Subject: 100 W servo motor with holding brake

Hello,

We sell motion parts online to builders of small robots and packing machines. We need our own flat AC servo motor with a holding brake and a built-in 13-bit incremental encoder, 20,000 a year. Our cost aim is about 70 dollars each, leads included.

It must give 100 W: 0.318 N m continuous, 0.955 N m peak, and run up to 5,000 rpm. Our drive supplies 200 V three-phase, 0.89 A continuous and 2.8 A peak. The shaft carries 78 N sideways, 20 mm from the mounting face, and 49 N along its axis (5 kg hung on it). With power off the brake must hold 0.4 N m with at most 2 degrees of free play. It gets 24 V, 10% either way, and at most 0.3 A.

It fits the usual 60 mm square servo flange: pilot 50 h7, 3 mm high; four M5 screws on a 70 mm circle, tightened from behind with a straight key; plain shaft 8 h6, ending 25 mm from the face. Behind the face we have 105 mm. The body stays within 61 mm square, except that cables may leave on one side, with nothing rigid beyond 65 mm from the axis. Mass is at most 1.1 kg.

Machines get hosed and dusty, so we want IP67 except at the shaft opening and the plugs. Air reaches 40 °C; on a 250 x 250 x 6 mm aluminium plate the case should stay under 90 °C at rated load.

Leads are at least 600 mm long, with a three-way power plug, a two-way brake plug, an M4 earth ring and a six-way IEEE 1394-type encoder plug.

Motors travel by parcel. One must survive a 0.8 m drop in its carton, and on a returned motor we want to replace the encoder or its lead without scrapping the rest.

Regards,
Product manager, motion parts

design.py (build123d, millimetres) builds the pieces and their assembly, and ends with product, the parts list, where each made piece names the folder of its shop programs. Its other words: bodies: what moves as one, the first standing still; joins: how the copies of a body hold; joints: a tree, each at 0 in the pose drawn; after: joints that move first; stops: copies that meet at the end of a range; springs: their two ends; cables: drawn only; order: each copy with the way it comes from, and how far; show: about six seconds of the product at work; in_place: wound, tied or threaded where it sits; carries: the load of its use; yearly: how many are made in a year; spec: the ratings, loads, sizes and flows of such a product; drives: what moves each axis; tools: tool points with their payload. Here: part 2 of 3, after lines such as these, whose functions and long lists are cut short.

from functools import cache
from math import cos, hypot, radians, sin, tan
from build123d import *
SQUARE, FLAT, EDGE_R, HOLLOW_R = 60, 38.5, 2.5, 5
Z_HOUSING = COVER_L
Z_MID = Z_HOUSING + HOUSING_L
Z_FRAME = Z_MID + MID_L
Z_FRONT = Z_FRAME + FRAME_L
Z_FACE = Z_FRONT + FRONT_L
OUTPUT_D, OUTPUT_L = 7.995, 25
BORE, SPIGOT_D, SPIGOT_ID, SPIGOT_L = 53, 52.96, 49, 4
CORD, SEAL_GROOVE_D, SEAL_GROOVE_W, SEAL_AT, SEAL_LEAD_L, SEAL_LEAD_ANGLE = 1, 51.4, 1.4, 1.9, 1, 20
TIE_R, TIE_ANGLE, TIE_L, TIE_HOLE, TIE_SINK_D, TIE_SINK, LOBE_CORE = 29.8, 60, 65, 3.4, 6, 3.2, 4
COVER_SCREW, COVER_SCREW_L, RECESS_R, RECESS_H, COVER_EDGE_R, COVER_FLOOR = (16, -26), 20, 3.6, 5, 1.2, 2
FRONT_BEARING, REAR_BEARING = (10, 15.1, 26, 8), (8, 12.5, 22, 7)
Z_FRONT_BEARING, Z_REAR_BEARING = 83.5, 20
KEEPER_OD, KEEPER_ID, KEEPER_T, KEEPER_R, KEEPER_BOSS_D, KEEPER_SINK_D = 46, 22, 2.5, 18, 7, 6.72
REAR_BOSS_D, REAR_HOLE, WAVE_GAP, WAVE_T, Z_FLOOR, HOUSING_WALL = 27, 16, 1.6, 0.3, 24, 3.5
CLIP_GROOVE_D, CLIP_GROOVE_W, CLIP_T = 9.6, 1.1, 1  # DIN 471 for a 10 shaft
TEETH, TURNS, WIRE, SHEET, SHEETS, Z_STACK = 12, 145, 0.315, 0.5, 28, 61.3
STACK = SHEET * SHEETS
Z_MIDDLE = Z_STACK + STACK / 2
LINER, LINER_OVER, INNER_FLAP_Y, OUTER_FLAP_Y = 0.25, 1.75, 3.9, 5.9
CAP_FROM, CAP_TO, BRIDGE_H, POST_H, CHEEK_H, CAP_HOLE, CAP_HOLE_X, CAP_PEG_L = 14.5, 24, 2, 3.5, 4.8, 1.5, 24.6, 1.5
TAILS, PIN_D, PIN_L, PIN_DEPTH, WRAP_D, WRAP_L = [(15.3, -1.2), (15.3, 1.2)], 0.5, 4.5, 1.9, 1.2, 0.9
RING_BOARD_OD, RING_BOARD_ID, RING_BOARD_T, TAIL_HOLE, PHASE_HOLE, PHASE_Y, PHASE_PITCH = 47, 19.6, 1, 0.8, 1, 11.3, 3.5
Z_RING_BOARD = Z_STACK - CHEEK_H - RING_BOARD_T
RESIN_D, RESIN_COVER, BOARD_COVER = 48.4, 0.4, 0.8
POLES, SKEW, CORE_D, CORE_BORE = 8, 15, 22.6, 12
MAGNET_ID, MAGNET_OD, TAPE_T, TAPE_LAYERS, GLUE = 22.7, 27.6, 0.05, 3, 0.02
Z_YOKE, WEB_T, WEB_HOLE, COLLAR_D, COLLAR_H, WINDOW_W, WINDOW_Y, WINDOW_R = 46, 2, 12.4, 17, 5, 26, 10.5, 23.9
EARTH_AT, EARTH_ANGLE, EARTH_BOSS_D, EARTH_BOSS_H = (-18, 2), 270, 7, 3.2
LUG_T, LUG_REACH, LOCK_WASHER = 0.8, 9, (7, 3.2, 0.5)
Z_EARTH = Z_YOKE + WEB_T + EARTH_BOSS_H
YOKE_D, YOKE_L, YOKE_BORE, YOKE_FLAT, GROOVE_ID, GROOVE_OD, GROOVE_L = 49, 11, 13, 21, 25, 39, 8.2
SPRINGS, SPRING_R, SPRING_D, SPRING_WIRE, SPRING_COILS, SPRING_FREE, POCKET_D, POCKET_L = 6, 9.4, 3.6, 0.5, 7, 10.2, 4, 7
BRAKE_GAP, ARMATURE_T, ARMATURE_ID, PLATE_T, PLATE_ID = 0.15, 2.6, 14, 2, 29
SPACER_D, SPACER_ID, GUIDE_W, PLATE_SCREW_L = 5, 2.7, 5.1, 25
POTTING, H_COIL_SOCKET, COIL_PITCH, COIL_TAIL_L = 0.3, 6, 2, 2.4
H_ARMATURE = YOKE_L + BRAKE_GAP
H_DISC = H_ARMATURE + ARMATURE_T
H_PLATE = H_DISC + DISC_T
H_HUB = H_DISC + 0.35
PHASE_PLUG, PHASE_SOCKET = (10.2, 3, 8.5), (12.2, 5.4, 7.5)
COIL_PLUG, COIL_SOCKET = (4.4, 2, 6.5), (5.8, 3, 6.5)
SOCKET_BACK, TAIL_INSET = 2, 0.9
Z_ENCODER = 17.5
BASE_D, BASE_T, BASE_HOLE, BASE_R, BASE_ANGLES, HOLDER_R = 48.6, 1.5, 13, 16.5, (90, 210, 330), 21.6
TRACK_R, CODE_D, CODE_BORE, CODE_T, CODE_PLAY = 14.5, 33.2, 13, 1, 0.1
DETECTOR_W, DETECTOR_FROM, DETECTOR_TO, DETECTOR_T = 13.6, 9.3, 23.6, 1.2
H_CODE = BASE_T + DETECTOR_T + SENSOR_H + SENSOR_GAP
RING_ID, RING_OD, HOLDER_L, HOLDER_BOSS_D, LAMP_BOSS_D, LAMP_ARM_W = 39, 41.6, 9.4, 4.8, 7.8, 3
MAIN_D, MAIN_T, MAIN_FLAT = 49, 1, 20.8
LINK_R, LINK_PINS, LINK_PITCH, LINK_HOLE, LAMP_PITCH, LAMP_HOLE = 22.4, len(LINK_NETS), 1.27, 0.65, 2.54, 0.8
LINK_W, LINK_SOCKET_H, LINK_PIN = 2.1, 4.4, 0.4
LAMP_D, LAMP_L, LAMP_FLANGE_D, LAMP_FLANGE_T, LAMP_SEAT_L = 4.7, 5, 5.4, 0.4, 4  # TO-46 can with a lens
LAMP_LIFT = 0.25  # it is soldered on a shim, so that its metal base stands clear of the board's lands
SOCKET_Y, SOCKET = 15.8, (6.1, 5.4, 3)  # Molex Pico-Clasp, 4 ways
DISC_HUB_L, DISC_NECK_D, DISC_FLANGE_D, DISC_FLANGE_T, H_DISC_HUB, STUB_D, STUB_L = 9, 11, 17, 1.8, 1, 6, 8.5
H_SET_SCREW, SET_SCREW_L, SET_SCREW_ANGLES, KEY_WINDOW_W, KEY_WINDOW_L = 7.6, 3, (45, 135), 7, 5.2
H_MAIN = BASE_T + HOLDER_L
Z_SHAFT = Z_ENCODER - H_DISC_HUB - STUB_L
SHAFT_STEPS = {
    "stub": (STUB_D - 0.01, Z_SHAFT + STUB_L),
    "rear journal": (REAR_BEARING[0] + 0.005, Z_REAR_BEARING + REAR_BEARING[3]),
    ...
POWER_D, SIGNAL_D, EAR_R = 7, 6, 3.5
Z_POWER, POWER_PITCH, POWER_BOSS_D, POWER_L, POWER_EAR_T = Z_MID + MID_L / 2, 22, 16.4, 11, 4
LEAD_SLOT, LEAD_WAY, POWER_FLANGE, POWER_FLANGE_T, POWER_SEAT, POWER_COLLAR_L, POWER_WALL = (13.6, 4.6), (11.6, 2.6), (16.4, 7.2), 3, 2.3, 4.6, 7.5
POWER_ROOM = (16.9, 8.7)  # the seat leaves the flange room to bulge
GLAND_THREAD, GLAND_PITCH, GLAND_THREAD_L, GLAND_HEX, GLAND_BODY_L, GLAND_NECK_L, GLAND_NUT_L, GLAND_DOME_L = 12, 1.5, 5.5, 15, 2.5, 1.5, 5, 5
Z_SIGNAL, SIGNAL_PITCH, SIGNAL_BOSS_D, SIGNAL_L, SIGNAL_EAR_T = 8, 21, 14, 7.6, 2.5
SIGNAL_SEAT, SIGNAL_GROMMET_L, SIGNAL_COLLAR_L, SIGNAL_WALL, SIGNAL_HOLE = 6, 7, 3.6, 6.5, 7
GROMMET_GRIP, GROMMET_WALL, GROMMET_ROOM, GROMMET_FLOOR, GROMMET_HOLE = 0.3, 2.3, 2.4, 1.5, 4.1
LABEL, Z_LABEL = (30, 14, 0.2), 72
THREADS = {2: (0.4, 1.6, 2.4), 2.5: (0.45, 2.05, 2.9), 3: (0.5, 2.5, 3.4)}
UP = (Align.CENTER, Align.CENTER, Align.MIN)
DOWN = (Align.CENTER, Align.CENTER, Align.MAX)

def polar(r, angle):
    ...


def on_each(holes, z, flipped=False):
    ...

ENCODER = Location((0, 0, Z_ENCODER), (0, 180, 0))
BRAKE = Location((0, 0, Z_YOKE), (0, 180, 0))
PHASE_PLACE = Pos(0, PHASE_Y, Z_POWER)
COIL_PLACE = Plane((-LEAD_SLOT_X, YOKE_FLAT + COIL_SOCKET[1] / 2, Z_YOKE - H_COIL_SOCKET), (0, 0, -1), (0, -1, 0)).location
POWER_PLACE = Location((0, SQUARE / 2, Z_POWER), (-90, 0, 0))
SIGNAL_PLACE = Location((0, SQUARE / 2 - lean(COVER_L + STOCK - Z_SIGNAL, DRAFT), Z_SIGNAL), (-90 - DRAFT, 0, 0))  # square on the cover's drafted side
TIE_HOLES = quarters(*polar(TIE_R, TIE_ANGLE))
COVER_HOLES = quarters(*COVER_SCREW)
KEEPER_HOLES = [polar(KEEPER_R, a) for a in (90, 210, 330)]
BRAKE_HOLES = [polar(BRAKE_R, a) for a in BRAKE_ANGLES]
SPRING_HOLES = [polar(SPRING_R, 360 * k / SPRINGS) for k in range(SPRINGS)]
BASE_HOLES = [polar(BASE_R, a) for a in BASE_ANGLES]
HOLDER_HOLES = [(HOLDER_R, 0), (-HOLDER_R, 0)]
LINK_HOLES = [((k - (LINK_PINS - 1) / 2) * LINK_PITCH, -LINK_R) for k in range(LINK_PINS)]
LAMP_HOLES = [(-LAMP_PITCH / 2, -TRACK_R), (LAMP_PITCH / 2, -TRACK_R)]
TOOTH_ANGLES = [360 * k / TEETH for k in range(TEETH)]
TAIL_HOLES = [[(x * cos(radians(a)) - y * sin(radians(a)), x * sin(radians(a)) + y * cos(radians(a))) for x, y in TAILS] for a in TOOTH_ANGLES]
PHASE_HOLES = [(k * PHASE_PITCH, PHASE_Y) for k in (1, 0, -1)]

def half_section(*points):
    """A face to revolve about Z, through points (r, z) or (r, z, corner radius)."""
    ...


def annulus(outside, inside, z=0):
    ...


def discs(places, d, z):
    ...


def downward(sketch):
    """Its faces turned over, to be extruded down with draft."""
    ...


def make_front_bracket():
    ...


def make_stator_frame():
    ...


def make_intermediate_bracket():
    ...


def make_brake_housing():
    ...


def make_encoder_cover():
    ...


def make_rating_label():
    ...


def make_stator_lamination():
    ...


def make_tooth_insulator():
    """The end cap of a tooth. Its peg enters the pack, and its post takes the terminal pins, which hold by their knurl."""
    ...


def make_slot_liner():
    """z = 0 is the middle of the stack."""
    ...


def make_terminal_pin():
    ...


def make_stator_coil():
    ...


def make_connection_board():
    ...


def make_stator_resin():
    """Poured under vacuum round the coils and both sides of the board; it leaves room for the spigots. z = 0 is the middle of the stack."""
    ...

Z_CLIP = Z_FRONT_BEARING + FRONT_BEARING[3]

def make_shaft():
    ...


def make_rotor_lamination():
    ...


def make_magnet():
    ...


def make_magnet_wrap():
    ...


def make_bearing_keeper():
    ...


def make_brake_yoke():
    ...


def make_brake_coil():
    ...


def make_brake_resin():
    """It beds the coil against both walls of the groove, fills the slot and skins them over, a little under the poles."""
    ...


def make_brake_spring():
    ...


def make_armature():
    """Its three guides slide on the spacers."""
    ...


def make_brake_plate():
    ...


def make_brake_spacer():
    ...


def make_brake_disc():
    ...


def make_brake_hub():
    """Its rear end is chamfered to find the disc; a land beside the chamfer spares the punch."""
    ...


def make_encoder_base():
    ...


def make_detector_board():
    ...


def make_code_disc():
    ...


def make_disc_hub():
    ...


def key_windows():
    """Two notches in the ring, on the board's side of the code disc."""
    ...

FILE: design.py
def make_lamp_holder():
    """A dust ring round the code disc, with the lamp's pocket reaching in over the tracks."""
    with BuildPart() as holder:
        with BuildSketch(Plane.XY.offset(HOLDER_L)):
            Circle(RING_OD / 2)
            Circle(RING_ID / 2, mode=Mode.SUBTRACT)
            with Locations(*HOLDER_HOLES):
                Circle(HOLDER_BOSS_D / 2)
                Circle(1.1, mode=Mode.SUBTRACT)
        extrude(amount=-HOLDER_L, taper=0.6)
        with BuildSketch(Plane.XY.offset(HOLDER_L)):
            with Locations((0, -TRACK_R)):
                Circle(LAMP_BOSS_D / 2)
                Rectangle(LAMP_ARM_W, RING_ID / 2 + 0.5 - TRACK_R, align=(Align.CENTER, Align.MAX))
        extrude(amount=-LAMP_SEAT_L, taper=1)
        with Locations((0, -TRACK_R, HOLDER_L)):
            CounterBoreHole(LAMP_D / 2 + 0.05, LAMP_FLANGE_D / 2 + 0.1, LAMP_LIFT + LAMP_FLANGE_T)
        add(key_windows(), mode=Mode.SUBTRACT)
        with Locations((0, -RING_ID / 2)):
            Box(DETECTOR_W + 0.4, 6, DETECTOR_T + 0.2, align=UP, mode=Mode.SUBTRACT)
    return holder.part


def make_main_board():
    with BuildPart() as board:
        with BuildSketch():
            Circle(MAIN_D / 2)
            with Locations((0, MAIN_FLAT)):
                Rectangle(MAIN_D, MAIN_D, align=(Align.CENTER, Align.MIN), mode=Mode.SUBTRACT)
        extrude(amount=MAIN_T)
        for holes, d in ((HOLDER_HOLES, 2.2), (LINK_HOLES, LINK_HOLE), (LAMP_HOLES, LAMP_HOLE)):
            with Locations(*holes):
                Hole(d / 2)
    return board.part


# ---------------------------------------------------------------- cable outlets, on the far side
def outlet_foot(boss_d, pitch):
    """A round middle and two ears, joined by tangents."""
    nx = (boss_d / 2 - EAR_R) / (pitch / 2)
    ny = (1 - nx**2) ** 0.5
    side = [(nx * boss_d / 2, ny * boss_d / 2), (pitch / 2 + nx * EAR_R, ny * EAR_R)]
    side = [(x, -y) for x, y in side] + side[::-1]
    with BuildSketch() as foot:
        Polygon(*side, *[(-x, -y) for x, y in side], align=None)
        Circle(boss_d / 2)
        with GridLocations(pitch, 0, 2, 1):
            Circle(EAR_R)
    return foot.sketch


def outlet_body(boss_d, pitch, length, ear_t, nose):
    with BuildPart() as body:
        extrude(outlet_foot(boss_d + 1.2, pitch), ear_t, taper=1)
        extrude(discs([(0, 0)], boss_d, ear_t), length - ear_t, taper=1)
        fillet(body.faces().sort_by(Axis.Z)[-1].edges(), nose)
        fillet([e for e in body.edges().filter_by_position(Axis.Z, ear_t, ear_t) if e.is_closed], 0.45)
        with GridLocations(pitch, 0, 2, 1):
            Hole(THREADS[2.5][2] / 2)
    return body.part


def oblong(length, width, grow=0.0):
    with BuildSketch() as slot:
        SlotOverall(length + grow, width + grow)
    return slot.sketch


# The gland's thread is moulded, and has its full form down to the floor
GLAND_SEAT_Z = POWER_L - GLAND_THREAD_L - GLAND_PITCH


def make_power_outlet():
    with BuildPart() as outlet:
        add(outlet_body(POWER_BOSS_D, POWER_PITCH, POWER_L, POWER_EAR_T, 0.5))
        extrude(oblong(*POWER_ROOM), POWER_SEAT, taper=2, mode=Mode.SUBTRACT)
        extrude(oblong(*LEAD_WAY), GLAND_SEAT_Z, mode=Mode.SUBTRACT)
        extrude(discs([(0, 0)], GLAND_THREAD, GLAND_SEAT_Z), POWER_L, mode=Mode.SUBTRACT)
    return outlet.part


def make_power_grommet():
    """As moulded, before its flange is squeezed."""
    with BuildPart() as rubber:
        extrude(oblong(*POWER_FLANGE), POWER_FLANGE_T)
        extrude(oblong(*LEAD_SLOT), -POWER_COLLAR_L)
        extrude(oblong(*LEAD_WAY), POWER_COLLAR_L, both=True, mode=Mode.SUBTRACT)
    return rubber.part


def make_signal_outlet():
    with BuildPart() as outlet:
        add(outlet_body(SIGNAL_BOSS_D, SIGNAL_PITCH, SIGNAL_L, SIGNAL_EAR_T, 1.5))
        extrude(discs([(0, 0)], SIGNAL_D + 2 * GROMMET_ROOM, 0), SIGNAL_SEAT, taper=1, mode=Mode.SUBTRACT)
        extrude(downward(discs([(0, 0)], SIGNAL_D + 0.4, SIGNAL_L)), SIGNAL_L - SIGNAL_SEAT, taper=1, mode=Mode.SUBTRACT)
    return outlet.part


def make_signal_grommet():
    """As moulded, before it is squeezed. The jacket ends on its floor, and the cores go on through the collar."""
    bore = SIGNAL_D / 2 - GROMMET_GRIP
    rim, hole, collar = bore + GROMMET_WALL, GROMMET_HOLE / 2, SIGNAL_HOLE / 2
    with BuildPart() as rubber:
        revolve(half_section(
            (hole, -SIGNAL_COLLAR_L), (collar, -SIGNAL_COLLAR_L), (collar, 0), (rim, 0, 0.5), (rim, SIGNAL_GROMMET_L, 0.5),
            (bore, SIGNAL_GROMMET_L), (bore, GROMMET_FLOOR), (hole, GROMMET_FLOOR)), Axis.Z)
    return rubber.part


# ---------------------------------------------------------------- standard parts
def make_socket_screw(d, length, head_d, head_h, key, dome=0.0):
    """ISO 4762, or with a dome ISO 7380."""
    with BuildPart() as screw:
        Cylinder(head_d / 2, head_h, align=UP)
        fillet(screw.edges().sort_by(Axis.Z)[-1], dome or 0.25)
        Cylinder(d / 2, length, align=DOWN)
        with BuildSketch(Plane.XY.offset(head_h)):
            RegularPolygon(key / 2, 6, major_radius=False)
        extrude(amount=-0.55 * head_h, mode=Mode.SUBTRACT)
    return screw.part


def make_pan_screw(d, length, head_d, head_h):
    """ISO 7045."""
    with BuildPart() as screw:
        Cylinder(head_d / 2, head_h, align=UP)
        fillet(screw.edges().sort_by(Axis.Z)[-1], 0.55 * head_h)
        Cylinder(d / 2, length, align=DOWN)
        with BuildSketch(Plane.XY.offset(head_h)):
            Rectangle(0.55 * head_d, 0.25 * d)
            Rectangle(0.25 * d, 0.55 * head_d)
        extrude(amount=-0.55 * head_h, mode=Mode.SUBTRACT)
    return screw.part


def make_countersunk_screw(d, length, head_d, key):
    """ISO 10642."""
    with BuildPart() as screw:
        revolve(half_section((0, 0), (head_d / 2, 0), (d / 2, (d - head_d) / 2), (d / 2, -length), (0, -length)), Axis.Z)
        with BuildSketch():
            RegularPolygon(key / 2, 6, major_radius=False)
        extrude(amount=-0.4 * d, mode=Mode.SUBTRACT)
    return screw.part


def make_set_screw(d, length, key):
    """ISO 4026."""
    with BuildPart() as screw:
        Cylinder(d / 2, length, align=DOWN)
        chamfer(screw.edges().sort_by(Axis.Z)[0], 0.12 * d)
        with BuildSketch():
            RegularPolygon(key / 2, 6, major_radius=False)
        extrude(amount=-0.4 * length, mode=Mode.SUBTRACT)
    return screw.part


def make_plain_ring(outside, inside, length):
    with BuildPart() as ring:
        extrude(annulus(outside, inside), length)
    return ring.part


def make_inner_ring(bore, inner, outside, width):
    with BuildPart() as ring:
        extrude(annulus(inner, bore), width)
    return ring.part


def make_outer_ring(bore, inner, outside, width):
    """With the balls, cage and seals that it encloses."""
    with BuildPart() as ring:
        extrude(annulus(outside, inner + 0.2), width)
        chamfer(ring.edges().filter_by(GeomType.CIRCLE).sort_by(SortBy.RADIUS)[-2:], 0.3)
        for z, way in ((0, 1), (width, -1)):
            extrude(annulus(outside - 4, inner, z), 0.3 * way, mode=Mode.SUBTRACT)
    return ring.part


def make_circlip():
    with BuildPart() as clip:
        with BuildSketch():
            with Locations((-0.35, 0)):
                Circle(CLIP_GROOVE_D / 2 + 1.45)
            with Locations((6.2, 1.9), (6.2, -1.9)):
                Circle(1.5)
                Circle(0.7, mode=Mode.SUBTRACT)
            Circle(CLIP_GROOVE_D / 2, mode=Mode.SUBTRACT)
            Rectangle(10, 1, align=(Align.MIN, Align.CENTER), mode=Mode.SUBTRACT)
        extrude(amount=CLIP_T)
    return clip.part


def make_wave_washer():
    """Three waves, drawn 0.1 into the lip and into the bearing that they press on."""
    rise = (WAVE_GAP + 0.2 - WAVE_T) / 2
    rims = [Edge.make_spline([Vector(*polar(d / 2, a), rise * (1 + cos(radians(3 * a)))) for a in range(0, 360, 10)], periodic=True) for d in (REAR_BEARING[2] - 0.2, 16.4)]
    with BuildPart() as washer:
        add(Solid.extrude(Face.make_surface_from_curves(*rims), (0, 0, WAVE_T)))
    return washer.part


def make_o_ring():
    """As stretched into its groove."""
    with BuildPart() as ring:
        Torus((BORE + SEAL_GROOVE_D) / 4, CORD / 2)
    return ring.part


def make_gland():
    """As tightened on the cable: thread, hexagon, neck and domed nut."""
    nut = GLAND_BODY_L + GLAND_NECK_L
    with BuildPart() as gland:
        extrude(discs([(0, 0)], GLAND_THREAD, -GLAND_THREAD_L), GLAND_THREAD_L + nut)
        for z, length in ((0, GLAND_BODY_L), (nut, GLAND_NUT_L)):
            with BuildSketch(Plane.XY.offset(z)):
                RegularPolygon(GLAND_HEX / 2, 6, major_radius=False, rotation=30)
            extrude(amount=length)
        extrude(discs([(0, 0)], GLAND_HEX - 0.6, nut + GLAND_NUT_L), GLAND_DOME_L)
        fillet(gland.edges().sort_by(Axis.Z)[-1], 3)
        Hole(POWER_D / 2)
    return gland.part


def keyed_section(plug, grow=0.0):
    """A plug's outline at the floor of its socket; two corners are cut off, so that it enters one way only."""
    with BuildSketch(Plane.XZ.offset(TAIL_INSET - SOCKET_BACK)) as section:
        Rectangle(plug[0] + grow, plug[1] + grow)
        chamfer(section.vertices().group_by(Axis.Y)[0], plug[1] / 4)
    return section.sketch


def make_inner_socket(socket, plug, ways, pitch, tail_d, tail_l):
    """Its mouth looks along +y, and its solder tails stand up from the origin."""
    width, height, depth = socket
    with BuildPart() as header:
        with Locations((0, -TAIL_INSET)):
            Box(width, depth, height, align=(Align.CENTER, Align.MIN, Align.CENTER))
        extrude(keyed_section(plug, -0.04), -depth, mode=Mode.SUBTRACT)
        with GridLocations(pitch, 0, ways, 1):
            Cylinder(tail_d / 2, height / 2 + tail_l, align=UP)
    return header.part


def make_inner_plug(plug, ways, pitch):
    with BuildPart() as housing:
        extrude(keyed_section(plug), -plug[2])
        with BuildSketch(Plane.XZ.offset(-plug_end(plug))):
            with GridLocations(pitch, 0, ways, 1):
                Circle(0.7)
        extrude(amount=2, mode=Mode.SUBTRACT)
    return housing.part


def plug_end(plug):
    return SOCKET_BACK - TAIL_INSET + plug[2]


def make_lamp():
    lens = 1.2
    with BuildPart() as lamp:
        Cylinder(LAMP_D / 2, LAMP_L - lens, align=UP)
        Cylinder(LAMP_D / 2 - 0.3, LAMP_L, align=UP)
        fillet(lamp.edges().sort_by(Axis.Z)[-1], lens - 0.05)
        Cylinder(LAMP_FLANGE_D / 2, LAMP_FLANGE_T, align=UP)
        with GridLocations(LAMP_PITCH, 0, 2, 1):
            Cylinder(0.45 / 2, LAMP_LIFT + MAIN_T + 0.8, align=DOWN)
    return lamp.part


def make_board_link():
    """A stacking header on the detector board; the main board plugs onto it."""
    body = HOLDER_L - DETECTOR_T - LINK_SOCKET_H - 0.4
    with BuildPart() as link:
        Box(LINK_PINS * LINK_PITCH, LINK_W, body, align=UP)
        with Locations((0, 0, -DETECTOR_T - 0.6)):
            with GridLocations(LINK_PITCH, 0, LINK_PINS, 1):
                Box(LINK_PIN, LINK_PIN, DETECTOR_T + 0.6 + body + 3.4, align=UP)
    return link.part


def make_link_socket():
    """It hangs under the main board."""
    with BuildPart() as socket:
        Box(LINK_PINS * LINK_PITCH + 0.4, LINK_W, LINK_SOCKET_H, align=DOWN)
        with GridLocations(LINK_PITCH, 0, LINK_PINS, 1):
            Box(LINK_PIN, LINK_PIN, MAIN_T + 0.8, align=UP)
        with Locations((0, 0, -0.8)):
            with GridLocations(LINK_PITCH, 0, LINK_PINS, 1):
                Box(LINK_PIN, LINK_PIN, LINK_SOCKET_H, align=DOWN, mode=Mode.SUBTRACT)
    return socket.part


def make_board_socket():
    with BuildPart() as socket:
        Box(*SOCKET, align=UP)
        with Locations((0, 0.6, 0.5)):
            Box(SOCKET[0] - 1, SOCKET[1], SOCKET[2] - 1, align=UP, mode=Mode.SUBTRACT)
    return socket.part


def make_board_plug():
    with BuildPart() as plug:
        with Locations((0, 0.6, 0.5)):
            Box(SOCKET[0] - 0.96, SOCKET[1], SOCKET[2] - 1, align=UP)
        with Locations((0, SOCKET[1] / 2 + 0.6, 0.2)):
            Box(SOCKET[0], 1.2, SOCKET[2] - 0.4, align=UP)
    return plug.part


def make_ring_terminal(ring_d, hole, reach):
    """The barrel lies along +x."""
    with BuildPart() as terminal:
        with BuildSketch():
            Circle(ring_d / 2)
            Rectangle(reach, 3, align=(Align.MIN, Align.CENTER))
            Circle(hole / 2, mode=Mode.SUBTRACT)
        extrude(amount=LUG_T)
        with BuildSketch(Plane.YZ.offset(reach)):
            with Locations((0, 1.6)):
                Circle(1.55)
                Circle(0.75, mode=Mode.SUBTRACT)
        extrude(amount=-4)
    return terminal.part


# ---------------------------------------------------------------- leads, plugs and ties
POWER_WAY = [
    (0, 68, 52), (2, 92, 47), (12.5, 115, 36.5), (32, 130, 27), (47, 136, 24.5), (60.5, 138.5, 21), (74.5, 137, 16), (92, 126.5, 7),
    (103, 108, 4), (113, 81, 5.5), (117.5, 62.5, 8), (110.5, 32.5, 10.5), (104, 25, 10.5), (87.5, 18.5, 10.5), (67.5, 22.5, 11),
    (51, 31.5, 11.5), (35, 39.5, 11.5), (22.5, 55, 12.5), (24, 90, 6), (36.5, 106, 6), (54.5, 114, 7), (75.5, 112.5, 8), (95.5, 102, 6),
    (106.5, 77.5, 5.5), (112, 59.5, 4), (111.5, 43, 3.5), (104, 30.5, 4), (87, 23, 4.5), (68.5, 26, 4.5), (51.5, 34, 3.5), (35.5, 42, 5),
    (18.5, 60.5, 4), (14, 88, 5.5), (32, 113, 8), (53, 120.5, 9.5), (76.5, 120.5, 10.5), (99, 105.5, 11), (102.5, 102, 11)]
SIGNAL_WAY = [
    (0, 40, 8), (3.5, 62, 10), (17, 82.5, 13), (43.5, 99, 12), (57.5, 105, 15), (74, 107, 17.5), (92.5, 103.5, 20), (106.5, 94.5, 19.5),
    (117.5, 78, 16.5), (118, 58.5, 16), (107.5, 45, 13.5), (90.5, 39.5, 11), (71, 40, 9), (52, 43, 9.5), (41.5, 48, 12), (29.5, 63.5, 19),
    (25.5, 82, 21), (32.5, 100, 18), (45.5, 110, 18.5), (61, 113, 20.5), (75, 113.5, 21.5), (94.5, 109, 22), (111.5, 97, 23), (118.5, 79, 23),
    (115.5, 56.5, 21.5), (102.5, 40.5, 18.5), (90, 36.5, 16.5), (72, 36, 14.5), (57.5, 38, 14.5), (40.5, 45.5, 17.5), (33, 54.5, 22.5),
    (27, 76, 29.5), (27, 99, 28), (41, 123, 19.5), (63, 131.5, 15.5), (83.5, 126.5, 16.5), (99.5, 116, 11.5), (123.5, 113, 3)]
# The encoder's cores lie in a loop under the main board, long enough to lift the cover and pull their plug
SERVICE_LOOP = [
    (0.1, 25.6, 8), (0.8, 24.2, 7.2), (3.7, 22.7, 5.6), (9, 21.8, 4.7), (15, 17.3, 4.4), (19.7, 8.5, 4),
    (15, 3.8, 3.6), (9.6, 7.4, 3.3), (9.5, 14.2, 3.1), (9.1, 20.5, 3), (3.5, 23.1, 3.7)]
# The earth core lies in a loop beside the collar, long enough to draw the lead back and enter the phase plug
EARTH_LOOP = [(-7.4, 20.5, 51.8), (-10, 12, 51), (-10.5, 0, 50.5), (-8, -8, 51), (-8.5, -13.5, 51.5), (-13.5, -16, 52), (-18, -12.5, 52.8)]
CORE_WIRE, BRAKE_WIRE, SIGNAL_WIRE = 1.3, 1.2, 0.8
SIGNAL_PLUG, SHELL = (18.8, 11, 25), (11.6, 6.4, 6)  # six-way IEEE 1394 shell
POWER_PLUG, TOWER, TOWER_L, TOWER_PITCH = (20, 7.4, 15), 5.4, 12, 6.35  # Universal Mate-N-Lok, three ways
BRAKE_PLUG, SLEEVE_D, SLEEVE_L, TERMINAL_REACH = (7, 5.5, 15), 5, 9, 10
TIE_T, TIE_NARROW, TIE_WIDE = 1, 2.8, 4.6


def stance(origin, along, across):
    """Where a plug or tie lies: its z along the cable, its x as near to across as can be."""
    z = Vector(along).normalized()
    return Plane(origin, Vector(across) - z * Vector(across).dot(z), z)


def heading(way, k):
    """The direction of a cable at its k-th point."""
    chords = [Vector(b) - Vector(a) for a, b in zip(way[max(k - 1, 0):k + 1], way[max(k - 1, 0) + 1:k + 2])]
    return sum((c / c.length**2 for c in chords), Vector()).normalized()


def tie_stance(way, first, second):
    """A tie round two turns of one cable, with its head on the second."""
    a, b = Vector(way[first]), Vector(way[second])
    return stance((a + b) / 2, heading(way, first) + heading(way, second), b - a)


SIGNAL_PLUG_AT = stance((141, 121, 7), (0.66, 0.42, 0.62), (0.75, -0.2, -0.6))
POWER_PLUG_AT = stance((117.5, 98.5, 11), (0.75, -0.65, 0.1), (-0.4, -0.2, 0.9))
BRAKE_PLUG_AT = stance((40.5, 76, 17.5), (-0.27, 0.83, 0.48), (0, -0.5, 0.85))
TERMINAL_AT = Location((137, 104.5, SLEEVE_D / 2 - 1.6), (0, 0, 170))
POWER_TIES = [tie_stance(POWER_WAY, *turns) for turns in ((27, 13), (22, 36), (34, 20))]
SIGNAL_TIES = [tie_stance(SIGNAL_WAY, *turns) for turns in ((11, 26), (6, 21))]
# Ties round the whole coil: where each lies, the cables' centres in turn round it, and its width
BUNDLE_TIES = {
    "front": (stance((38, 43.8, 11.5), (-0.75, 0.65, 0.12), (0.65, 0.75, 0)), [SIGNAL_WAY[14], SIGNAL_WAY[29], POWER_WAY[16], POWER_WAY[30]], TIE_WIDE),
    "back": (stance((75.3, 113, 14.5), (1, -0.08, 0.08), (0, -0.2, -1)), [POWER_WAY[21], POWER_WAY[35], SIGNAL_WAY[20], SIGNAL_WAY[5]], TIE_NARROW),
    "side": (stance((31, 99, 24), (0.4, 0.9, -0.15), (-0.9, 0.4, -0.6)), [(27, 101, 23), SIGNAL_WAY[17], (35, 97, 24), (28, 100, 31)], TIE_WIDE),
}


def make_cable_tie(centres, d, width):
    """Drawn tight round cables of diameter d, with its head toward +x and the tail cut off."""
    with BuildPart() as tie:
        with BuildSketch():
            for grow, mode in ((TIE_T, Mode.ADD), (0, Mode.SUBTRACT)):
                add(rounded_hull(centres, d / 2 + 0.1 + grow), mode=mode)
        extrude(amount=width / 2, both=True)
        x, y = max(centres)
        with Locations((x + d / 2 + 0.2, y, 0)):
            Box(width / 4 + 2.8, width + 1.8, width + 2, align=(Align.MIN, Align.CENTER, Align.CENTER))
        fillet(tie.edges().filter_by(Axis.X).filter_by_position(Axis.X, x + d / 2 + 1.5, x + d), 0.6)
        with Locations((x + d / 2 + 2, y, 0)):
            Box(width, 1.6, width, align=(Align.MIN, Align.CENTER, Align.CENTER), mode=Mode.SUBTRACT)
    return tie.part


def rounded_hull(centres, r):
    with BuildSketch() as hull:
        if len(centres) == 2:
            SlotCenterToCenter(abs(centres[0][0] - centres[1][0]), 2 * r)
        else:
            Polygon(*centres, align=None)
            offset(amount=r)
    return hull.sketch


def make_pair_tie(d):
    return make_cable_tie([(-d / 2 - 0.1, 0), (d / 2 + 0.1, 0)], d, TIE_NARROW)


def make_bundle_tie(name):
    plane, points, width = BUNDLE_TIES[name]
    return make_cable_tie([tuple(plane.to_local_coords(Vector(p)))[:2] for p in points], POWER_D, width)


def shell_outline(inset, z):
    with BuildSketch(Plane.XY.offset(z)) as outline:
        Rectangle(SHELL[0] - 2 * inset, SHELL[1] - 2 * inset)
        chamfer(outline.vertices().group_by(Axis.X)[0], 1.8 - 0.6 * inset)
    return outline.sketch


def make_signal_plug():
    w, t, length = SIGNAL_PLUG
    with BuildPart() as plug:
        with BuildSketch(Plane.XZ):
            Polygon((-5, 0), (5, 0), (5, 3), (w / 2, 8), (w / 2, length), (-w / 2, length), (-w / 2, 8), (-5, 3), align=None)
        extrude(amount=t / 2, both=True)
        chamfer(plug.faces().sort_by(Axis.Z)[-1].edges().filter_by(Axis.X), 1.8)
        # Screw pockets in both faces, slots for the mating latches, and the seats of cable and shell
        with Locations(*[(x * w / 2, y * t / 2, 11) for x in (-1, 1) for y in (-1, 1)]):
            Box(6, 5, 4, mode=Mode.SUBTRACT)
        with Locations((-w / 2 + 1.6, 0, length), (w / 2 - 1.6, 0, length)):
            Box(1.6, 4, 8, mode=Mode.SUBTRACT)
        Cylinder(SIGNAL_D / 2 + 0.1, 10, align=UP, mode=Mode.SUBTRACT)
        # A sunk panel in each face, and the catches of the hood's two halves
        with Locations((0, -t / 2, 17), (0, t / 2, 17)):
            Box(12, 0.6, 4.6, mode=Mode.SUBTRACT)
            with GridLocations(w - 3, 0, 2, 1):
                Box(1.2, 3, 3, mode=Mode.SUBTRACT)
        extrude(shell_outline(0, length), -4, mode=Mode.SUBTRACT)
    return plug.part


def make_signal_plug_shell():
    with BuildPart() as shell:
        extrude(shell_outline(0, -4), SHELL[2] + 4)
        extrude(shell_outline(0.4, -4), SHELL[2] + 4, mode=Mode.SUBTRACT)
    return shell.part


def make_signal_plug_insert():
    with BuildPart() as insert:
        extrude(shell_outline(0.4, -4), SHELL[2] + 4.4)
        with Locations((0, 0, SHELL[2])):
            Box(7, 2, 10, mode=Mode.SUBTRACT)
            with GridLocations(2, 2, 3, 2):
                Box(0.8, 1, 10, mode=Mode.SUBTRACT)
    return insert.part


def make_power_plug():
    w, t, length = POWER_PLUG
    with BuildPart() as plug:
        with BuildSketch():
            RectangleRounded(w, t, 0.8)
        extrude(amount=length)
        with BuildSketch(Plane.XY.offset(length)):
            with GridLocations(2 * TOWER_PITCH, 0, 2, 1):
                RectangleRounded(TOWER, TOWER, 1.2)
            Circle(TOWER / 2)
        extrude(amount=TOWER_L)
        chamfer(plug.edges().group_by(Axis.Z)[-1], 0.5)
        with GridLocations(TOWER_PITCH, 0, 3, 1):
            Hole(1.6)
        # A latch arm with its hook and ribbed thumb pad on each broad side
        for side in (-1, 1):
            with BuildSketch(Plane.YZ):
                Polygon(*[(side * (t / 2 + y), z) for y, z in ((0, 8), (1, 8), (1, 4), (2, 4), (2, 20), (2.8, 20), (1.6, 24), (1, 24), (1, 11), (0, 11))], align=None)
            extrude(amount=2, both=True)
            with Locations(*[(0, side * (t / 2 + 2), z) for z in (4.6, 6, 7.4, 8.8)]):
                Box(4, 0.6, 0.7)
    return plug.part


def make_brake_plug():
    w, t, length = BRAKE_PLUG
    with BuildPart() as plug:
        Box(w, t, length, align=UP)
        with GridLocations(2.5, 0, 2, 1):
            Hole(0.9)
        with Locations((w / 2, 0, 4), (w / 2, 0, 11)):
            Box(1.2, 3, 3, mode=Mode.SUBTRACT)
        with BuildSketch(Plane.YZ):
            Polygon(*[(-t / 2 - y, z) for y, z in ((0, 1), (1.6, 1), (3.4, 15), (2.4, 15), (1.4, 9), (0, 8))], align=None)
        extrude(amount=2, both=True)
    return plug.part


def make_terminal_sleeve():
    with BuildPart() as sleeve:
        with BuildSketch(Plane.YZ.offset(TERMINAL_REACH - 4)):
            with Locations((0, 1.6)):
                Circle(SLEEVE_D / 2)
                Circle(2.2, mode=Mode.SUBTRACT)
        extrude(amount=SLEEVE_L)
        with BuildSketch(Plane.YZ.offset(TERMINAL_REACH)):
            with Locations((0, 1.6)):
                Circle(SLEEVE_D / 2)
                Circle(0.8, mode=Mode.SUBTRACT)
        extrude(amount=SLEEVE_L - 4)
    return sleeve.part


def cable(d, finish, way, start=None, end=None):
    way = [Vector(p) for p in way]
    headings = [heading(way, k) for k in range(len(way))]
    headings[0], headings[-1] = Vector(start or headings[0]).normalized(), Vector(end or headings[-1]).normalized()
    return {"d": d, "finish": finish, "through": [["stator", [round(v, 2) for v in p], [round(v, 3) for v in h]] for p, h in zip(way, headings)]}

def leads():
    jacket, inward, wall = SQUARE / 2 + POWER_L - GLAND_THREAD_L, (0, -1, 0), SQUARE / 2 - POWER_COLLAR_L
    # The cores lie in two rows, which fan out in the slot
    through_wall = lambda x, spread, row: [(at, y, Z_POWER + 0.63 * row) for at, y in ((x, jacket), ((x + spread) / 2, (jacket + wall) / 2), (spread, wall))]
    far = stance(POWER_WAY[-1], heading(POWER_WAY, len(POWER_WAY) - 1), (0, 0, 1))
    socket, z_socket = SOCKET_Y + SOCKET[1] / 2 + 1.2, Z_ENCODER - H_MAIN - MAIN_T - SOCKET[2] / 2
    lug = (Location((*EARTH_AT, Z_EARTH), (0, 0, EARTH_ANGLE)) * Pos(LUG_REACH, 0, 1.6)).position
    terminal = Plane(TERMINAL_AT * Pos(TERMINAL_REACH, 0, 1.6))
    found = [
        cable(POWER_D, "black rubber", [(0, jacket, Z_POWER), (0, jacket + 22, Z_POWER), *POWER_WAY]),
        cable(SIGNAL_D, "black rubber", [(SIGNAL_PLACE * Pos(0, 0, GROMMET_FLOOR)).position, *SIGNAL_WAY, *[SIGNAL_PLUG_AT.from_local_coords((0, 0, z)) for z in (0, 9)]]),
        # Earth: to its own screw on the intermediate bracket, and to the ring terminal
        cable(CORE_WIRE, "#3f9b3a plastic", [*through_wall(-1.6, -4.4, -1), *EARTH_LOOP, lug], inward, Vector(*polar(-1, EARTH_ANGLE))),
        cable(CORE_WIRE, "#3f9b3a plastic", [far.from_local_coords((-1, 1.5, 0)), (108.5, 101, 9.5), (115, 106, 4.5), *[terminal.from_local_coords((x, 0, 0)) for x in (5, 0)]], far.z_dir),
    ]
    # Phases U, V and W: to the plug on the connection board, and to the power plug
    for k, (colour, (x, y)) in enumerate(zip(("#b3202a", "#eeeeee", "#2346b5"), PHASE_HOLES)):
        found.append(cable(CORE_WIRE, f"{colour} plastic", [*through_wall(0.4 * x, 0.8 * x, 1), *[(x, y + plug_end(PHASE_PLUG) - depth, Z_POWER) for depth in (0, 2)]], inward, inward))
        found.append(cable(CORE_WIRE, f"{colour} plastic", [far.from_local_coords((1.5 * (1 - k), 0, 0)), *[POWER_PLUG_AT.from_local_coords(((1 - k) * TOWER_PITCH, 0, z)) for z in (0, 8)]], far.z_dir))
    # Brake: down through the web's window to the plug on the yoke's flat, and back round the coil of cable to the red plug
    pair = [(110.5, 102, 15), (116.5, 103, 22), (121, 97, 29), (120.5, 87, 31), (115.5, 73, 29), (106.5, 59, 26.5), (91, 44, 22.5), (78, 34.5, 19.5),
            (65.5, 30.5, 14), (53, 37, 8.5), (38, 44, 11.5), (33, 53.5, 11.5), (36, 63, 11.5), (41, 70.5, 14.5)]
    for side in (-1, 1):
        mouth, radius = Plane(COIL_PLACE * Pos(side * COIL_PITCH / 2, plug_end(COIL_PLUG), 0)), 4.3 + side * 0.65
        x, y = mouth.origin.X + radius, YOKE_FLAT + 0.8
        found.append(cable(BRAKE_WIRE, "black rubber", [
            *through_wall(0.9 + side * 0.65, 3.8 + side * 0.65, -1), (x - 0.4, y + 1.05, Z_POWER - 1.7), (x, y, Z_POWER - 4.2),
            (x, y + 0.3, mouth.origin.Z + radius), mouth.from_local_coords((-0.3 * radius, 0.7 * radius, 0)), mouth.origin, mouth.from_local_coords((0, -2, 0))], inward, (-1, 0, 0)))
        found.append(cable(BRAKE_WIRE, "black rubber", [
            far.from_local_coords((1 + side * 0.6, 1.6, 0)), *[Vector(p) + Vector(0.35, 0, -0.6) * side for p in pair],
            *[BRAKE_PLUG_AT.from_local_coords((-side * 1.25, 0, z)) for z in (0, 6)]], far.z_dir))
    # Encoder: 5 V, 0 V and the data pair, to the plug on the main board
    loop = [(SIGNAL_PLACE * Pos(0, 0, GROMMET_FLOOR)).position, *SERVICE_LOOP, (0, socket, z_socket)]
    across = [heading(loop, j).cross(Vector(0, 0, -1)).normalized() for j in range(len(loop) - 1)]
    for k, colour in enumerate(("#b3202a", "#151515", "#7fb6e0", "#eeeeee")):
        x = k - 1.5
        found.append(cable(SIGNAL_WIRE, f"{colour} plastic", [*[Vector(p) + side * 0.9 * x for p, side in zip(loop, across)], (x, socket, z_socket)], inward, inward))
    return found


def copies(name, count, first=1):
    return [f"{name}-{k}" for k in range(first, first + count)]


if __name__ == "__main__":
    stator_lamination, rotor_lamination, insulator, coil = make_stator_lamination(), make_rotor_lamination(), make_tooth_insulator(), make_stator_coil()
    liner, pin, o_ring, spring, spacer = make_slot_liner(), make_terminal_pin(), make_o_ring(), make_brake_spring(), make_brake_spacer()
    tie_screw, short_cap_screw = make_socket_screw(3, TIE_L, 5.5, 3, 2.5), make_socket_screw(2.5, 8, 4.5, 2.5, 2)
    keeper_screw, plate_screw, base_screw = make_countersunk_screw(3, 8, KEEPER_SINK_D, 2), make_pan_screw(2.5, PLATE_SCREW_L, 5, 2.1), make_socket_screw(2.5, 6, 4.7, 1.4, 1.5, 1.2)
    cover_screw, short_pan_screw, holder_screw = make_pan_screw(2.5, COVER_SCREW_L, 5, 2.1), make_pan_screw(2.5, 6, 5, 2.1), make_pan_screw(2, 16, 4, 1.6)
    set_screw, power_tie, signal_tie = make_set_screw(2.5, SET_SCREW_L, 1.3), make_pair_tie(POWER_D), make_pair_tie(SIGNAL_D)
    assembly = Compound(children=[
        Pos(0, 0, Z_FRONT) * make_front_bracket(),  # Front bracket-1
        Pos(0, 0, Z_FRAME) * make_stator_frame(),  # Stator frame-1
        Pos(0, 0, Z_MID) * make_intermediate_bracket(),  # Intermediate bracket-1
        Pos(0, 0, Z_HOUSING) * make_brake_housing(),  # Brake housing-1
        Pos(0, 0, 0) * make_encoder_cover(),  # Encoder cover-1
        *[Pos(0, 0, z) * o_ring for z in (Z_FRONT - SEAL_AT, Z_FRAME + SEAL_AT, Z_MID - SEAL_AT, Z_HOUSING - SEAL_AT)],  # O-ring
        *[place * tie_screw for place in on_each(TIE_HOLES, Z_HOUSING + TIE_SINK, True)],  # Tie screw
        *[place * cover_screw for place in on_each(COVER_HOLES, RECESS_H, True)],  # Cover screw
        Location((0, SQUARE / 2, Z_LABEL), (-90, 0, 0)) * make_rating_label(),  # Rating label-1
        *[Location((0, 0, Z_STACK + k * SHEET), (0, 0, a)) * stator_lamination for a in TOOTH_ANGLES for k in range(SHEETS)],  # Stator lamination
        *[Rot(0, 0, a) * Location((0, 0, z), (flip, 0, 0)) * insulator for a in TOOTH_ANGLES for z, flip in ((Z_STACK + STACK, 0), (Z_STACK, 180))],  # Tooth insulator
        *[Rot(0, 0, a) * Location((0, 0, Z_MIDDLE), (flip, 0, 0)) * liner for a in TOOTH_ANGLES for flip in (0, 180)],  # Slot liner
        *[Pos(x, y, Z_STACK - POST_H + PIN_DEPTH) * pin for pair in TAIL_HOLES for x, y in pair],  # Terminal pin
        *[Location((0, 0, Z_MIDDLE), (0, 0, a)) * coil for a in TOOTH_ANGLES],  # Stator coil
        Pos(0, 0, Z_RING_BOARD) * make_connection_board(),  # Connection board-1
        PHASE_PLACE * make_inner_socket(PHASE_SOCKET, PHASE_PLUG, 3, PHASE_PITCH, 0.8, BOARD_COVER + RING_BOARD_T + RESIN_COVER),  # Phase socket-1
        PHASE_PLACE * make_inner_plug(PHASE_PLUG, 3, PHASE_PITCH),  # Phase plug-1
        Pos(0, 0, Z_MIDDLE) * make_stator_resin(),  # Stator resin-1
        Pos(0, 0, Z_SHAFT) * make_shaft(),  # Shaft-1
        *[Pos(0, 0, Z_STACK + k * SHEET) * rotor_lamination for k in range(SHEETS)],  # Rotor lamination
        Pos(0, 0, Z_STACK) * make_magnet(),  # Magnet-1
        Pos(0, 0, Z_STACK) * make_magnet_wrap(),  # Magnet wrap-1
        Pos(0, 0, Z_FRONT_BEARING) * make_inner_ring(*FRONT_BEARING),  # Front bearing inner ring-1
        Pos(0, 0, Z_FRONT_BEARING) * make_outer_ring(*FRONT_BEARING),  # Front bearing outer ring-1
        Pos(0, 0, Z_CLIP) * make_circlip(),  # Circlip-1
        Pos(0, 0, Z_FRONT_BEARING - KEEPER_T) * make_bearing_keeper(),  # Bearing keeper-1
        *[place * keeper_screw for place in on_each(KEEPER_HOLES, Z_FRONT_BEARING - KEEPER_T, True)],  # Keeper screw
        Pos(0, 0, Z_REAR_BEARING) * make_inner_ring(*REAR_BEARING),  # Rear bearing inner ring-1
        Pos(0, 0, Z_REAR_BEARING) * make_outer_ring(*REAR_BEARING),  # Rear bearing outer ring-1
        Pos(0, 0, Z_REAR_BEARING - WAVE_GAP - 0.1) * make_wave_washer(),  # Wave washer-1
        Location((*EARTH_AT, Z_EARTH), (0, 0, EARTH_ANGLE)) * make_ring_terminal(5.5, 3.2, LUG_REACH),  # Earth lug-1
        Pos(*EARTH_AT, Z_EARTH + LUG_T) * make_plain_ring(*LOCK_WASHER),  # Earth washer-1
        Pos(*EARTH_AT, Z_EARTH + LUG_T + LOCK_WASHER[2]) * make_socket_screw(3, 6, 5.7, 1.65, 2, 1.4),  # Earth screw-1
        BRAKE * make_brake_yoke(),  # Brake yoke-1
        BRAKE * make_brake_coil(),  # Brake coil-1
        BRAKE * make_brake_resin(),  # Brake resin-1
        COIL_PLACE * make_inner_socket(COIL_SOCKET, COIL_PLUG, 2, COIL_PITCH, PIN_D, COIL_TAIL_L),  # Coil socket-1
        COIL_PLACE * make_inner_plug(COIL_PLUG, 2, COIL_PITCH),  # Coil plug-1
        *[BRAKE * place * spring for place in on_each(SPRING_HOLES, YOKE_L - POCKET_L)],  # Brake spring
        BRAKE * Pos(0, 0, H_ARMATURE) * make_armature(),  # Armature-1
        BRAKE * Pos(0, 0, H_HUB) * make_brake_hub(),  # Brake hub-1
        BRAKE * Pos(0, 0, H_DISC) * make_brake_disc(),  # Brake disc-1
        *[BRAKE * place * spacer for place in on_each(BRAKE_HOLES, YOKE_L)],  # Brake spacer
        BRAKE * Pos(0, 0, H_PLATE) * make_brake_plate(),  # Brake plate-1
        *[BRAKE * place * plate_screw for place in on_each(BRAKE_HOLES, H_PLATE + PLATE_T)],  # Plate screw
        ENCODER * make_encoder_base(),  # Encoder base-1
        *[ENCODER * place * base_screw for place in on_each(BASE_HOLES, BASE_T)],  # Base screw
        ENCODER * Pos(0, 0, BASE_T) * make_detector_board(),  # Detector board-1
        ENCODER * Pos(0, -LINK_R, BASE_T + DETECTOR_T) * make_board_link(),  # Board link-1
        ENCODER * Pos(0, 0, H_DISC_HUB) * make_disc_hub(),  # Disc hub-1
        ENCODER * Pos(0, 0, H_CODE) * make_code_disc(),  # Code disc-1
        *[ENCODER * Rot(0, 0, a) * Location((SHAFT_STEPS["stub"][0] / 2 + SET_SCREW_L, 0, H_SET_SCREW), (0, 90, 0)) * set_screw for a in SET_SCREW_ANGLES],  # Hub screw
        ENCODER * Pos(0, 0, BASE_T) * make_lamp_holder(),  # Lamp holder-1
        ENCODER * Location((0, -TRACK_R, H_MAIN - LAMP_LIFT), (180, 0, 0)) * make_lamp(),  # Lamp-1
        ENCODER * Pos(0, 0, H_MAIN) * make_main_board(),  # Main board-1
        ENCODER * Pos(0, -LINK_R, H_MAIN) * make_link_socket(),  # Link socket-1
        *[ENCODER * place * holder_screw for place in on_each(HOLDER_HOLES, H_MAIN + MAIN_T)],  # Holder screw
        ENCODER * Pos(0, SOCKET_Y, H_MAIN + MAIN_T) * make_board_socket(),  # Board socket-1
        ENCODER * Pos(0, SOCKET_Y, H_MAIN + MAIN_T) * make_board_plug(),  # Board plug-1
        POWER_PLACE * make_power_outlet(),  # Power outlet-1
        POWER_PLACE * Pos(0, 0, (POWER_SEAT - POWER_FLANGE_T) / 2) * make_power_grommet(),  # Power grommet-1
        POWER_PLACE * Pos(0, 0, POWER_L) * make_gland(),  # Power gland-1
        *[POWER_PLACE * Pos(way * POWER_PITCH / 2, 0, POWER_EAR_T) * short_cap_screw for way in (-1, 1)],  # Power outlet screw
        SIGNAL_PLACE * make_signal_outlet(),  # Signal outlet-1
        SIGNAL_PLACE * Pos(0, 0, (SIGNAL_SEAT - SIGNAL_GROMMET_L) / 2) * make_signal_grommet(),  # Signal grommet-1
        *[SIGNAL_PLACE * Pos(way * SIGNAL_PITCH / 2, 0, SIGNAL_EAR_T) * short_pan_screw for way in (-1, 1)],  # Signal outlet screw
        SIGNAL_PLUG_AT.location * make_signal_plug(),  # Signal plug-1
        SIGNAL_PLUG_AT.offset(SIGNAL_PLUG[2]).location * make_signal_plug_shell(),  # Signal plug shell-1
        SIGNAL_PLUG_AT.offset(SIGNAL_PLUG[2]).location * make_signal_plug_insert(),  # Signal plug insert-1
        POWER_PLUG_AT.location * make_power_plug(),  # Power plug-1
        BRAKE_PLUG_AT.location * make_brake_plug(),  # Brake plug-1
        TERMINAL_AT * make_ring_terminal(8, 4.3, TERMINAL_REACH),  # Earth terminal-1
        TERMINAL_AT * make_terminal_sleeve(),  # Earth terminal sleeve-1
        *[plane.location * power_tie for plane in POWER_TIES],  # Power cable tie
        *[plane.location * signal_tie for plane in SIGNAL_TIES],  # Signal cable tie
        BUNDLE_TIES["front"][0].location * make_bundle_tie("front"),  # Front cable tie-1
        BUNDLE_TIES["back"][0].location * make_bundle_tie("back"),  # Back cable tie-1
        BUNDLE_TIES["side"][0].location * make_bundle_tie("side"),  # Side cable tie-1
    ])


def made(name, material, finish, **more):
    return {name: {"folder": name.lower().replace(" ", "_"), "material": material, "finish": finish, **more}}


def bought(name, what, finish=None, **more):
    return {name: {"bought": what, **({"finish": finish} if finish else {}), **more}}


def put(names, way, travel, **more):
    return {"put": [names] if isinstance(names, str) else names, "from": way, "travel": travel, **more}


FRONT, REAR, SIDE = [0, 0, 1], [0, 0, -1], [0, 1, 0]
PAINT = "#0e0e0f paint"
ENCODER_PLUG, EARTH_TERMINAL = "encoder plug Molex 54280-0600, 6 ways", "insulated ring terminal 1.25-4 for M4"
STACKS = [copies("Stator lamination", SHEETS, 1 + k * SHEETS) for k in range(TEETH)]
INSULATORS = [copies("Tooth insulator", 2, 1 + 2 * k) for k in range(TEETH)]
LINERS = [copies("Slot liner", 2, 1 + 2 * k) for k in range(TEETH)]
PINS = [copies("Terminal pin", 2, 1 + 2 * k) for k in range(TEETH)]
COILS, ROTOR_STACK = copies("Stator coil", TEETH), copies("Rotor lamination", SHEETS)
BRAKE_SPRINGS, SPACERS = copies("Brake spring", SPRINGS), copies("Brake spacer", len(BRAKE_HOLES))
OUTWARD = list(Plane(SIGNAL_PLACE).z_dir)
GLAND_SCREW = {"d": GLAND_THREAD, "pitch": GLAND_PITCH}
OUTLET_THREAD = {"male": False, **GLAND_SCREW, "from": [0, 0, POWER_L], "to": [0, 0, GLAND_SEAT_Z]}

product = {
    "name": "AC servo motor, 100 W, flat, with holding brake",
    "yearly": 20000,
    "pieces": {
        **made("Front bracket", "aluminium A380", PAINT),
        **made("Stator frame", "aluminium 6063-T6", PAINT),
        **made("Intermediate bracket", "aluminium A380", PAINT),
        **made("Brake housing", "aluminium A380", PAINT),
        **made("Encoder cover", "aluminium A380", PAINT),
        **made("Rating label", "PET", "#b9bcbf plastic"),
        **made("Stator lamination", "electrical steel M400-50A", "steel"),
        **made("Tooth insulator", "PBT-GF30 V0", "#e8e2cf plastic"),
        **made("Connection board", "FR4", "green plastic"),
        **made("Shaft", "steel C45", "polished steel"),
        **made("Rotor lamination", "electrical steel M400-50A", "steel"),
        **made("Bearing keeper", "steel DC01", "zinc steel"),
        **made("Brake yoke", "mild steel S235", "zinc steel"),
        **made("Brake spring", "spring steel", "steel"),
        **made("Armature", "steel DC01", "blackened steel"),
        **made("Brake plate", "steel DC01", "blackened steel"),
        **made("Brake spacer", "free-cutting steel 11SMnPb30", "blackened steel"),
        **made("Brake disc", "bakelite", "#5a4632 plastic"),  # glass-filled phenolic friction compound, ordered for a friction of 0.3 at least
        **made("Brake hub", "sintered steel", "steel"),
        **made("Encoder base", "PBT-GF30 V0", "black plastic"),
        **made("Detector board", "FR4", "green plastic"),
        **made("Disc hub", "aluminium 6061-T6", "aluminium"),
        **made("Lamp holder", "PBT-GF30 V0", "black plastic"),
        **made("Main board", "FR4", "green plastic"),
        **made("Power outlet", "PBT-GF30 V0", "black plastic", threads=[OUTLET_THREAD]),
        **made("Power grommet", "rubber NBR", "black rubber"),
        **made("Signal outlet", "PBT-GF30 V0", "black plastic"),
        **made("Signal grommet", "rubber NBR", "black rubber"),
        **bought("Stator coil", f"enamelled copper wire {WIRE} mm, class F, {TURNS} turns", "copper", material="copper", grams=5.3),
        **bought("Slot liner", f"polyester slot insulation {LINER} x {STACK + 2 * LINER_OVER:g}, class F, cut and creased from the roll", "#f1efe6 plastic", material="PET"),
        **bought("Terminal pin", f"tinned bobbin pin {PIN_D} x {PIN_L}, knurled at its root", "tin", material="phosphor bronze"),
        **bought("Stator resin", "epoxy potting resin, class F", "clear", material="epoxy", grams=13),
        **bought("Magnet", f"NdFeB radial ring magnet 38SH, {MAGNET_OD} x {MAGNET_ID} x {STACK:g}, coated, magnetised in {POLES} poles with {SKEW} deg of skew and 10 deg between their flats", "nickel", material="NdFeB", grams=20),
        **bought("Magnet wrap", f"resin-impregnated glass tape {STACK:g} x {TAPE_T}, two turns and a lap", "#c9b877 plastic", material="glass fibre", grams=0.3),
        **bought("Brake coil", "self-bonding enamelled copper wire 0.17 mm, 1260 turns, taped: 24 V 6 W", "copper", material="copper", grams=26),
        **bought("Brake resin", "epoxy potting resin, class F", "clear", material="epoxy", grams=1.2),
        **bought("Phase socket", f"keyed side-entry board socket, 3 ways, {PHASE_PITCH} pitch, 300 V 5 A, 125 C", "#efe9d8 plastic", material="PA6-GF30", grams=0.6),
        **bought("Phase plug", f"keyed crimp plug with friction lock, 3 ways, {PHASE_PITCH} pitch, 300 V 5 A, 125 C", "white plastic", material="PA6-GF30", grams=0.4),
        **bought("Coil socket", f"keyed side-entry socket, 2 ways, {COIL_PITCH} pitch, 100 V 2 A, 125 C", "#efe9d8 plastic", material="PA6-GF30", grams=0.2),
        **bought("Coil plug", f"keyed crimp plug with friction lock, 2 ways, {COIL_PITCH} pitch, 100 V 2 A, 125 C", "white plastic", material="PA6-GF30", grams=0.1),
        **bought("Power gland", "polyamide cable gland with strain relief and sealing ring, short thread M12 x 1.5, for cable of 4.5 to 7.5, IP68", "black plastic", material="PA6", grams=3,
                 threads=[{"male": True, **GLAND_SCREW, "from": [0, 0, 0], "to": [0, 0, -GLAND_THREAD_L]}]),
        **bought("Front bearing inner ring", "BEARING 6000"),
        **bought("Front bearing outer ring", "BEARING 6000"),
        **bought("Rear bearing inner ring", "BEARING 608"),
        **bought("Rear bearing outer ring", "BEARING 608"),
        **bought("Circlip", "circlip DIN 471 10 x 1", "blackened steel", material="spring steel", grams=0.4, flexible=True),
        **bought("Wave washer", "wave washer for a 22 bearing, 0.3 thick, 2.8 free, 62 N at 1.6", "blackened steel", material="spring steel", grams=0.4, flexible=True),
        **bought("O-ring", "ORING 50x1", "black rubber", material="rubber NBR"),
        **bought("Code disc", f"chromed glass disc {CODE_D} x {CODE_BORE} x {CODE_T} for the iC-PT3348, 2048 lines with index and tracks for {POLES} poles", "clear", material="glass", grams=1.8),
        **bought("Lamp", "collimated infrared encoder LED iC-TL85, TO-46 can with lens, 850 nm, 50 mA at most, 125 C", "nickel", material="steel", grams=0.3),
        **bought("Board link", f"stacking pin header, {LINK_PINS} ways, 1.27 pitch, 125 C", "black plastic", material="PA6", grams=0.2),
        **bought("Link socket", f"socket strip, {LINK_PINS} ways, 1.27 pitch, 4.4 high, 125 C", "black plastic", material="PA6", grams=0.2),
        **bought("Board socket", "Molex Pico-Clasp socket 202396-0407, 4 ways, 105 C", "#efe9d8 plastic", material="PA6", grams=0.1),
        **bought("Board plug", "Molex Pico-Clasp plug 501330-0400, 4 ways, 105 C", "white plastic", material="PA6", grams=0.1),
        **bought("Earth lug", "ring terminal 1.25-3 for M3", "tin", material="copper", grams=0.4),
        **bought("Tie screw", f"ISO4762 M3x{TIE_L}"),
        **bought("Cover screw", f"ISO7045 M2.5x{COVER_SCREW_L}", "blackened steel"),
        **bought("Keeper screw", "ISO10642 M3x8"),
        **bought("Earth washer", "DIN137 M3"),
        **bought("Earth screw", "ISO7380 M3x6"),
        **bought("Plate screw", f"ISO7045 M2.5x{PLATE_SCREW_L}"),
        **bought("Base screw", "ISO7380 M2.5x6"),
        **bought("Hub screw", "ISO4026 M2.5x3"),
        **bought("Holder screw", "ISO7045 M2x16"),
        **bought("Power outlet screw", "ISO4762 M2.5x8", "blackened steel"),
        **bought("Signal outlet screw", "ISO7045 M2.5x6", "blackened steel"),
        **bought("Signal plug", ENCODER_PLUG, "#8d9294 plastic", material="PBT-GF30", grams=5),
        **bought("Signal plug shell", ENCODER_PLUG, "nickel", material="steel", grams=1),
        **bought("Signal plug insert", ENCODER_PLUG, "black plastic", material="PBT-GF30", grams=1),
        **bought("Power plug", "Universal Mate-N-Lok plug, 3 ways with pins, 600 V 15 A", "#cfccb0 plastic", material="PA6", grams=4),
        **bought("Brake plug", "latching wire plug, 2 ways with pins, 2.5 pitch, 250 V 3 A", "#9c3524 plastic", material="PA6", grams=1),
        **bought("Earth terminal", EARTH_TERMINAL, "tin", material="copper", grams=0.6),
        **bought("Earth terminal sleeve", EARTH_TERMINAL, "black plastic", material="PVC", grams=0.2),
        **bought("Power cable tie", "cable tie 2.8 x 100", "black plastic", material="PA6", grams=0.3),
        **bought("Signal cable tie", "cable tie 2.8 x 100", "black plastic", material="PA6", grams=0.3),
        **bought("Front cable tie", "cable tie 4.6 x 150", "black plastic", material="PA6", grams=0.7),
        **bought("Back cable tie", "cable tie 2.8 x 100", "black plastic", material="PA6", grams=0.3),
        **bought("Side cable tie", "cable tie 4.6 x 150", "black plastic", material="PA6", grams=0.7),
    },
    "bodies": {
        "stator": ["Stator frame-1"],
        "rotor": ["Shaft-1", *ROTOR_STACK, "Magnet-1", "Magnet wrap-1", "Front bearing inner ring-1", "Circlip-1", "Rear bearing inner ring-1",
                  "Brake hub-1", "Brake disc-1", "Disc hub-1", "Code disc-1", *copies("Hub screw", 2)],
        "armature": ["Armature-1"],
    },
    "joins": [
        # The sheets interlock, and carry a bonding varnish. The wound segments are laser welded into a ring along the outside of their joints.
        *[[a, b, "glue"] for stack in (*STACKS, ROTOR_STACK) for a, b in zip(stack, stack[1:])],
        *[[STACKS[k - 1][SHEETS // 2], STACKS[k][SHEETS // 2], "weld"] for k in range(TEETH)],
        *[join for pins, caps, coil in zip(PINS, INSULATORS, COILS) for pin in pins for join in ([pin, caps[1], "press"], [pin, coil, "solder"], [pin, "Connection board-1", "solder"])],
        ["Phase socket-1", "Connection board-1", "solder"],
        *[["Stator resin-1", potted, "glue"] for potted in ("Stator frame-1", "Connection board-1", *COILS, *sum(INSULATORS + LINERS, []), *[stack[-1] for stack in STACKS])],
        *[[sheet, "Shaft-1", "press"] for sheet in ROTOR_STACK],
        *[["Magnet-1", other, "glue"] for other in (ROTOR_STACK[SHEETS // 2], "Magnet wrap-1")],
        ["Front bearing inner ring-1", "Shaft-1", "press"],
        ["Rear bearing inner ring-1", "Shaft-1", "press"],
        ["Circlip-1", "Shaft-1", "snap"],
        ["Brake hub-1", "Shaft-1", "glue"],  # retaining compound; the flat carries the torque
        ["Coil socket-1", "Brake coil-1", "solder"],
        ["Coil socket-1", "Brake resin-1", "glue"],
        ["Brake resin-1", "Brake yoke-1", "glue"],
        ["Brake resin-1", "Brake coil-1", "glue"],
        ["Code disc-1", "Disc hub-1", "glue"],
        ["Detector board-1", "Encoder base-1", "glue"],
        ["Board link-1", "Detector board-1", "solder"],
        ["Link socket-1", "Main board-1", "solder"],
        ["Lamp-1", "Main board-1", "solder"],
        ["Board socket-1", "Main board-1", "solder"],
        *[[f"{pair} plug-1", f"{pair} socket-1", "press"] for pair in ("Board", "Phase", "Coil")],  # friction locks that a finger undoes
        ["Rating label-1", "Stator frame-1", "glue"],
    ],
    "joints": [
        {"name": "shaft", "type": "hinge", "on": "stator", "moves": "rotor", "at": [0, 0, Z_FACE], "axis": [0, 0, 1], "after": {"brake": BRAKE_GAP}},
        # The coil draws the armature back, and the springs close it
        {"name": "brake", "type": "slide", "on": "stator", "moves": "armature", "at": [0, 0, Z_YOKE - H_ARMATURE], "axis": [0, 0, 1], "range": [0, BRAKE_GAP]},
    ],
    "stops": [
        {"joint": "brake", "at": 0, "between": ["Armature-1", "Brake disc-1"]},
        {"joint": "brake", "at": BRAKE_GAP, "between": ["Armature-1", "Brake yoke-1"]},
    ],
    "springs": [{"copy": name, "from": ["stator", [-x, y, Z_YOKE - YOKE_L + POCKET_L]], "to": ["armature", [-x, y, Z_YOKE - H_ARMATURE]]} for name, (x, y) in zip(BRAKE_SPRINGS, SPRING_HOLES)],
    "drives": [{"joint": "shaft", "by": ["Stator coil-1", "Magnet-1"], "rated": 0.318, "peak": 0.955, "speed": 5000 * 6, "brake": True}],
    "tools": [{"on": "Shaft-1", "at": [0, 0, Z_FACE + OUTPUT_L], "payload_kg": 5}],
    # Rails, all from the machine's cabinet, which also holds the fuses, the stop circuit and the brake's relay and suppressor:
    #   200 V three-phase, 0.89 A rated, 2.8 A peak: servo drive > power plug > red, white and blue cores > phase plug > connection board > coils
    #   earth: ring terminal > green and yellow core > earth screw on the intermediate bracket
    #   24 V 0.25 A: brake relay > brake plug > black pair in the power cable > coil plug > brake coil
    #   5 V, under 0.1 A, and the RS-485 pair: servo drive > signal plug > encoder cable > main board > board link > detector board, which feeds the lamp
    "cables": leads(),
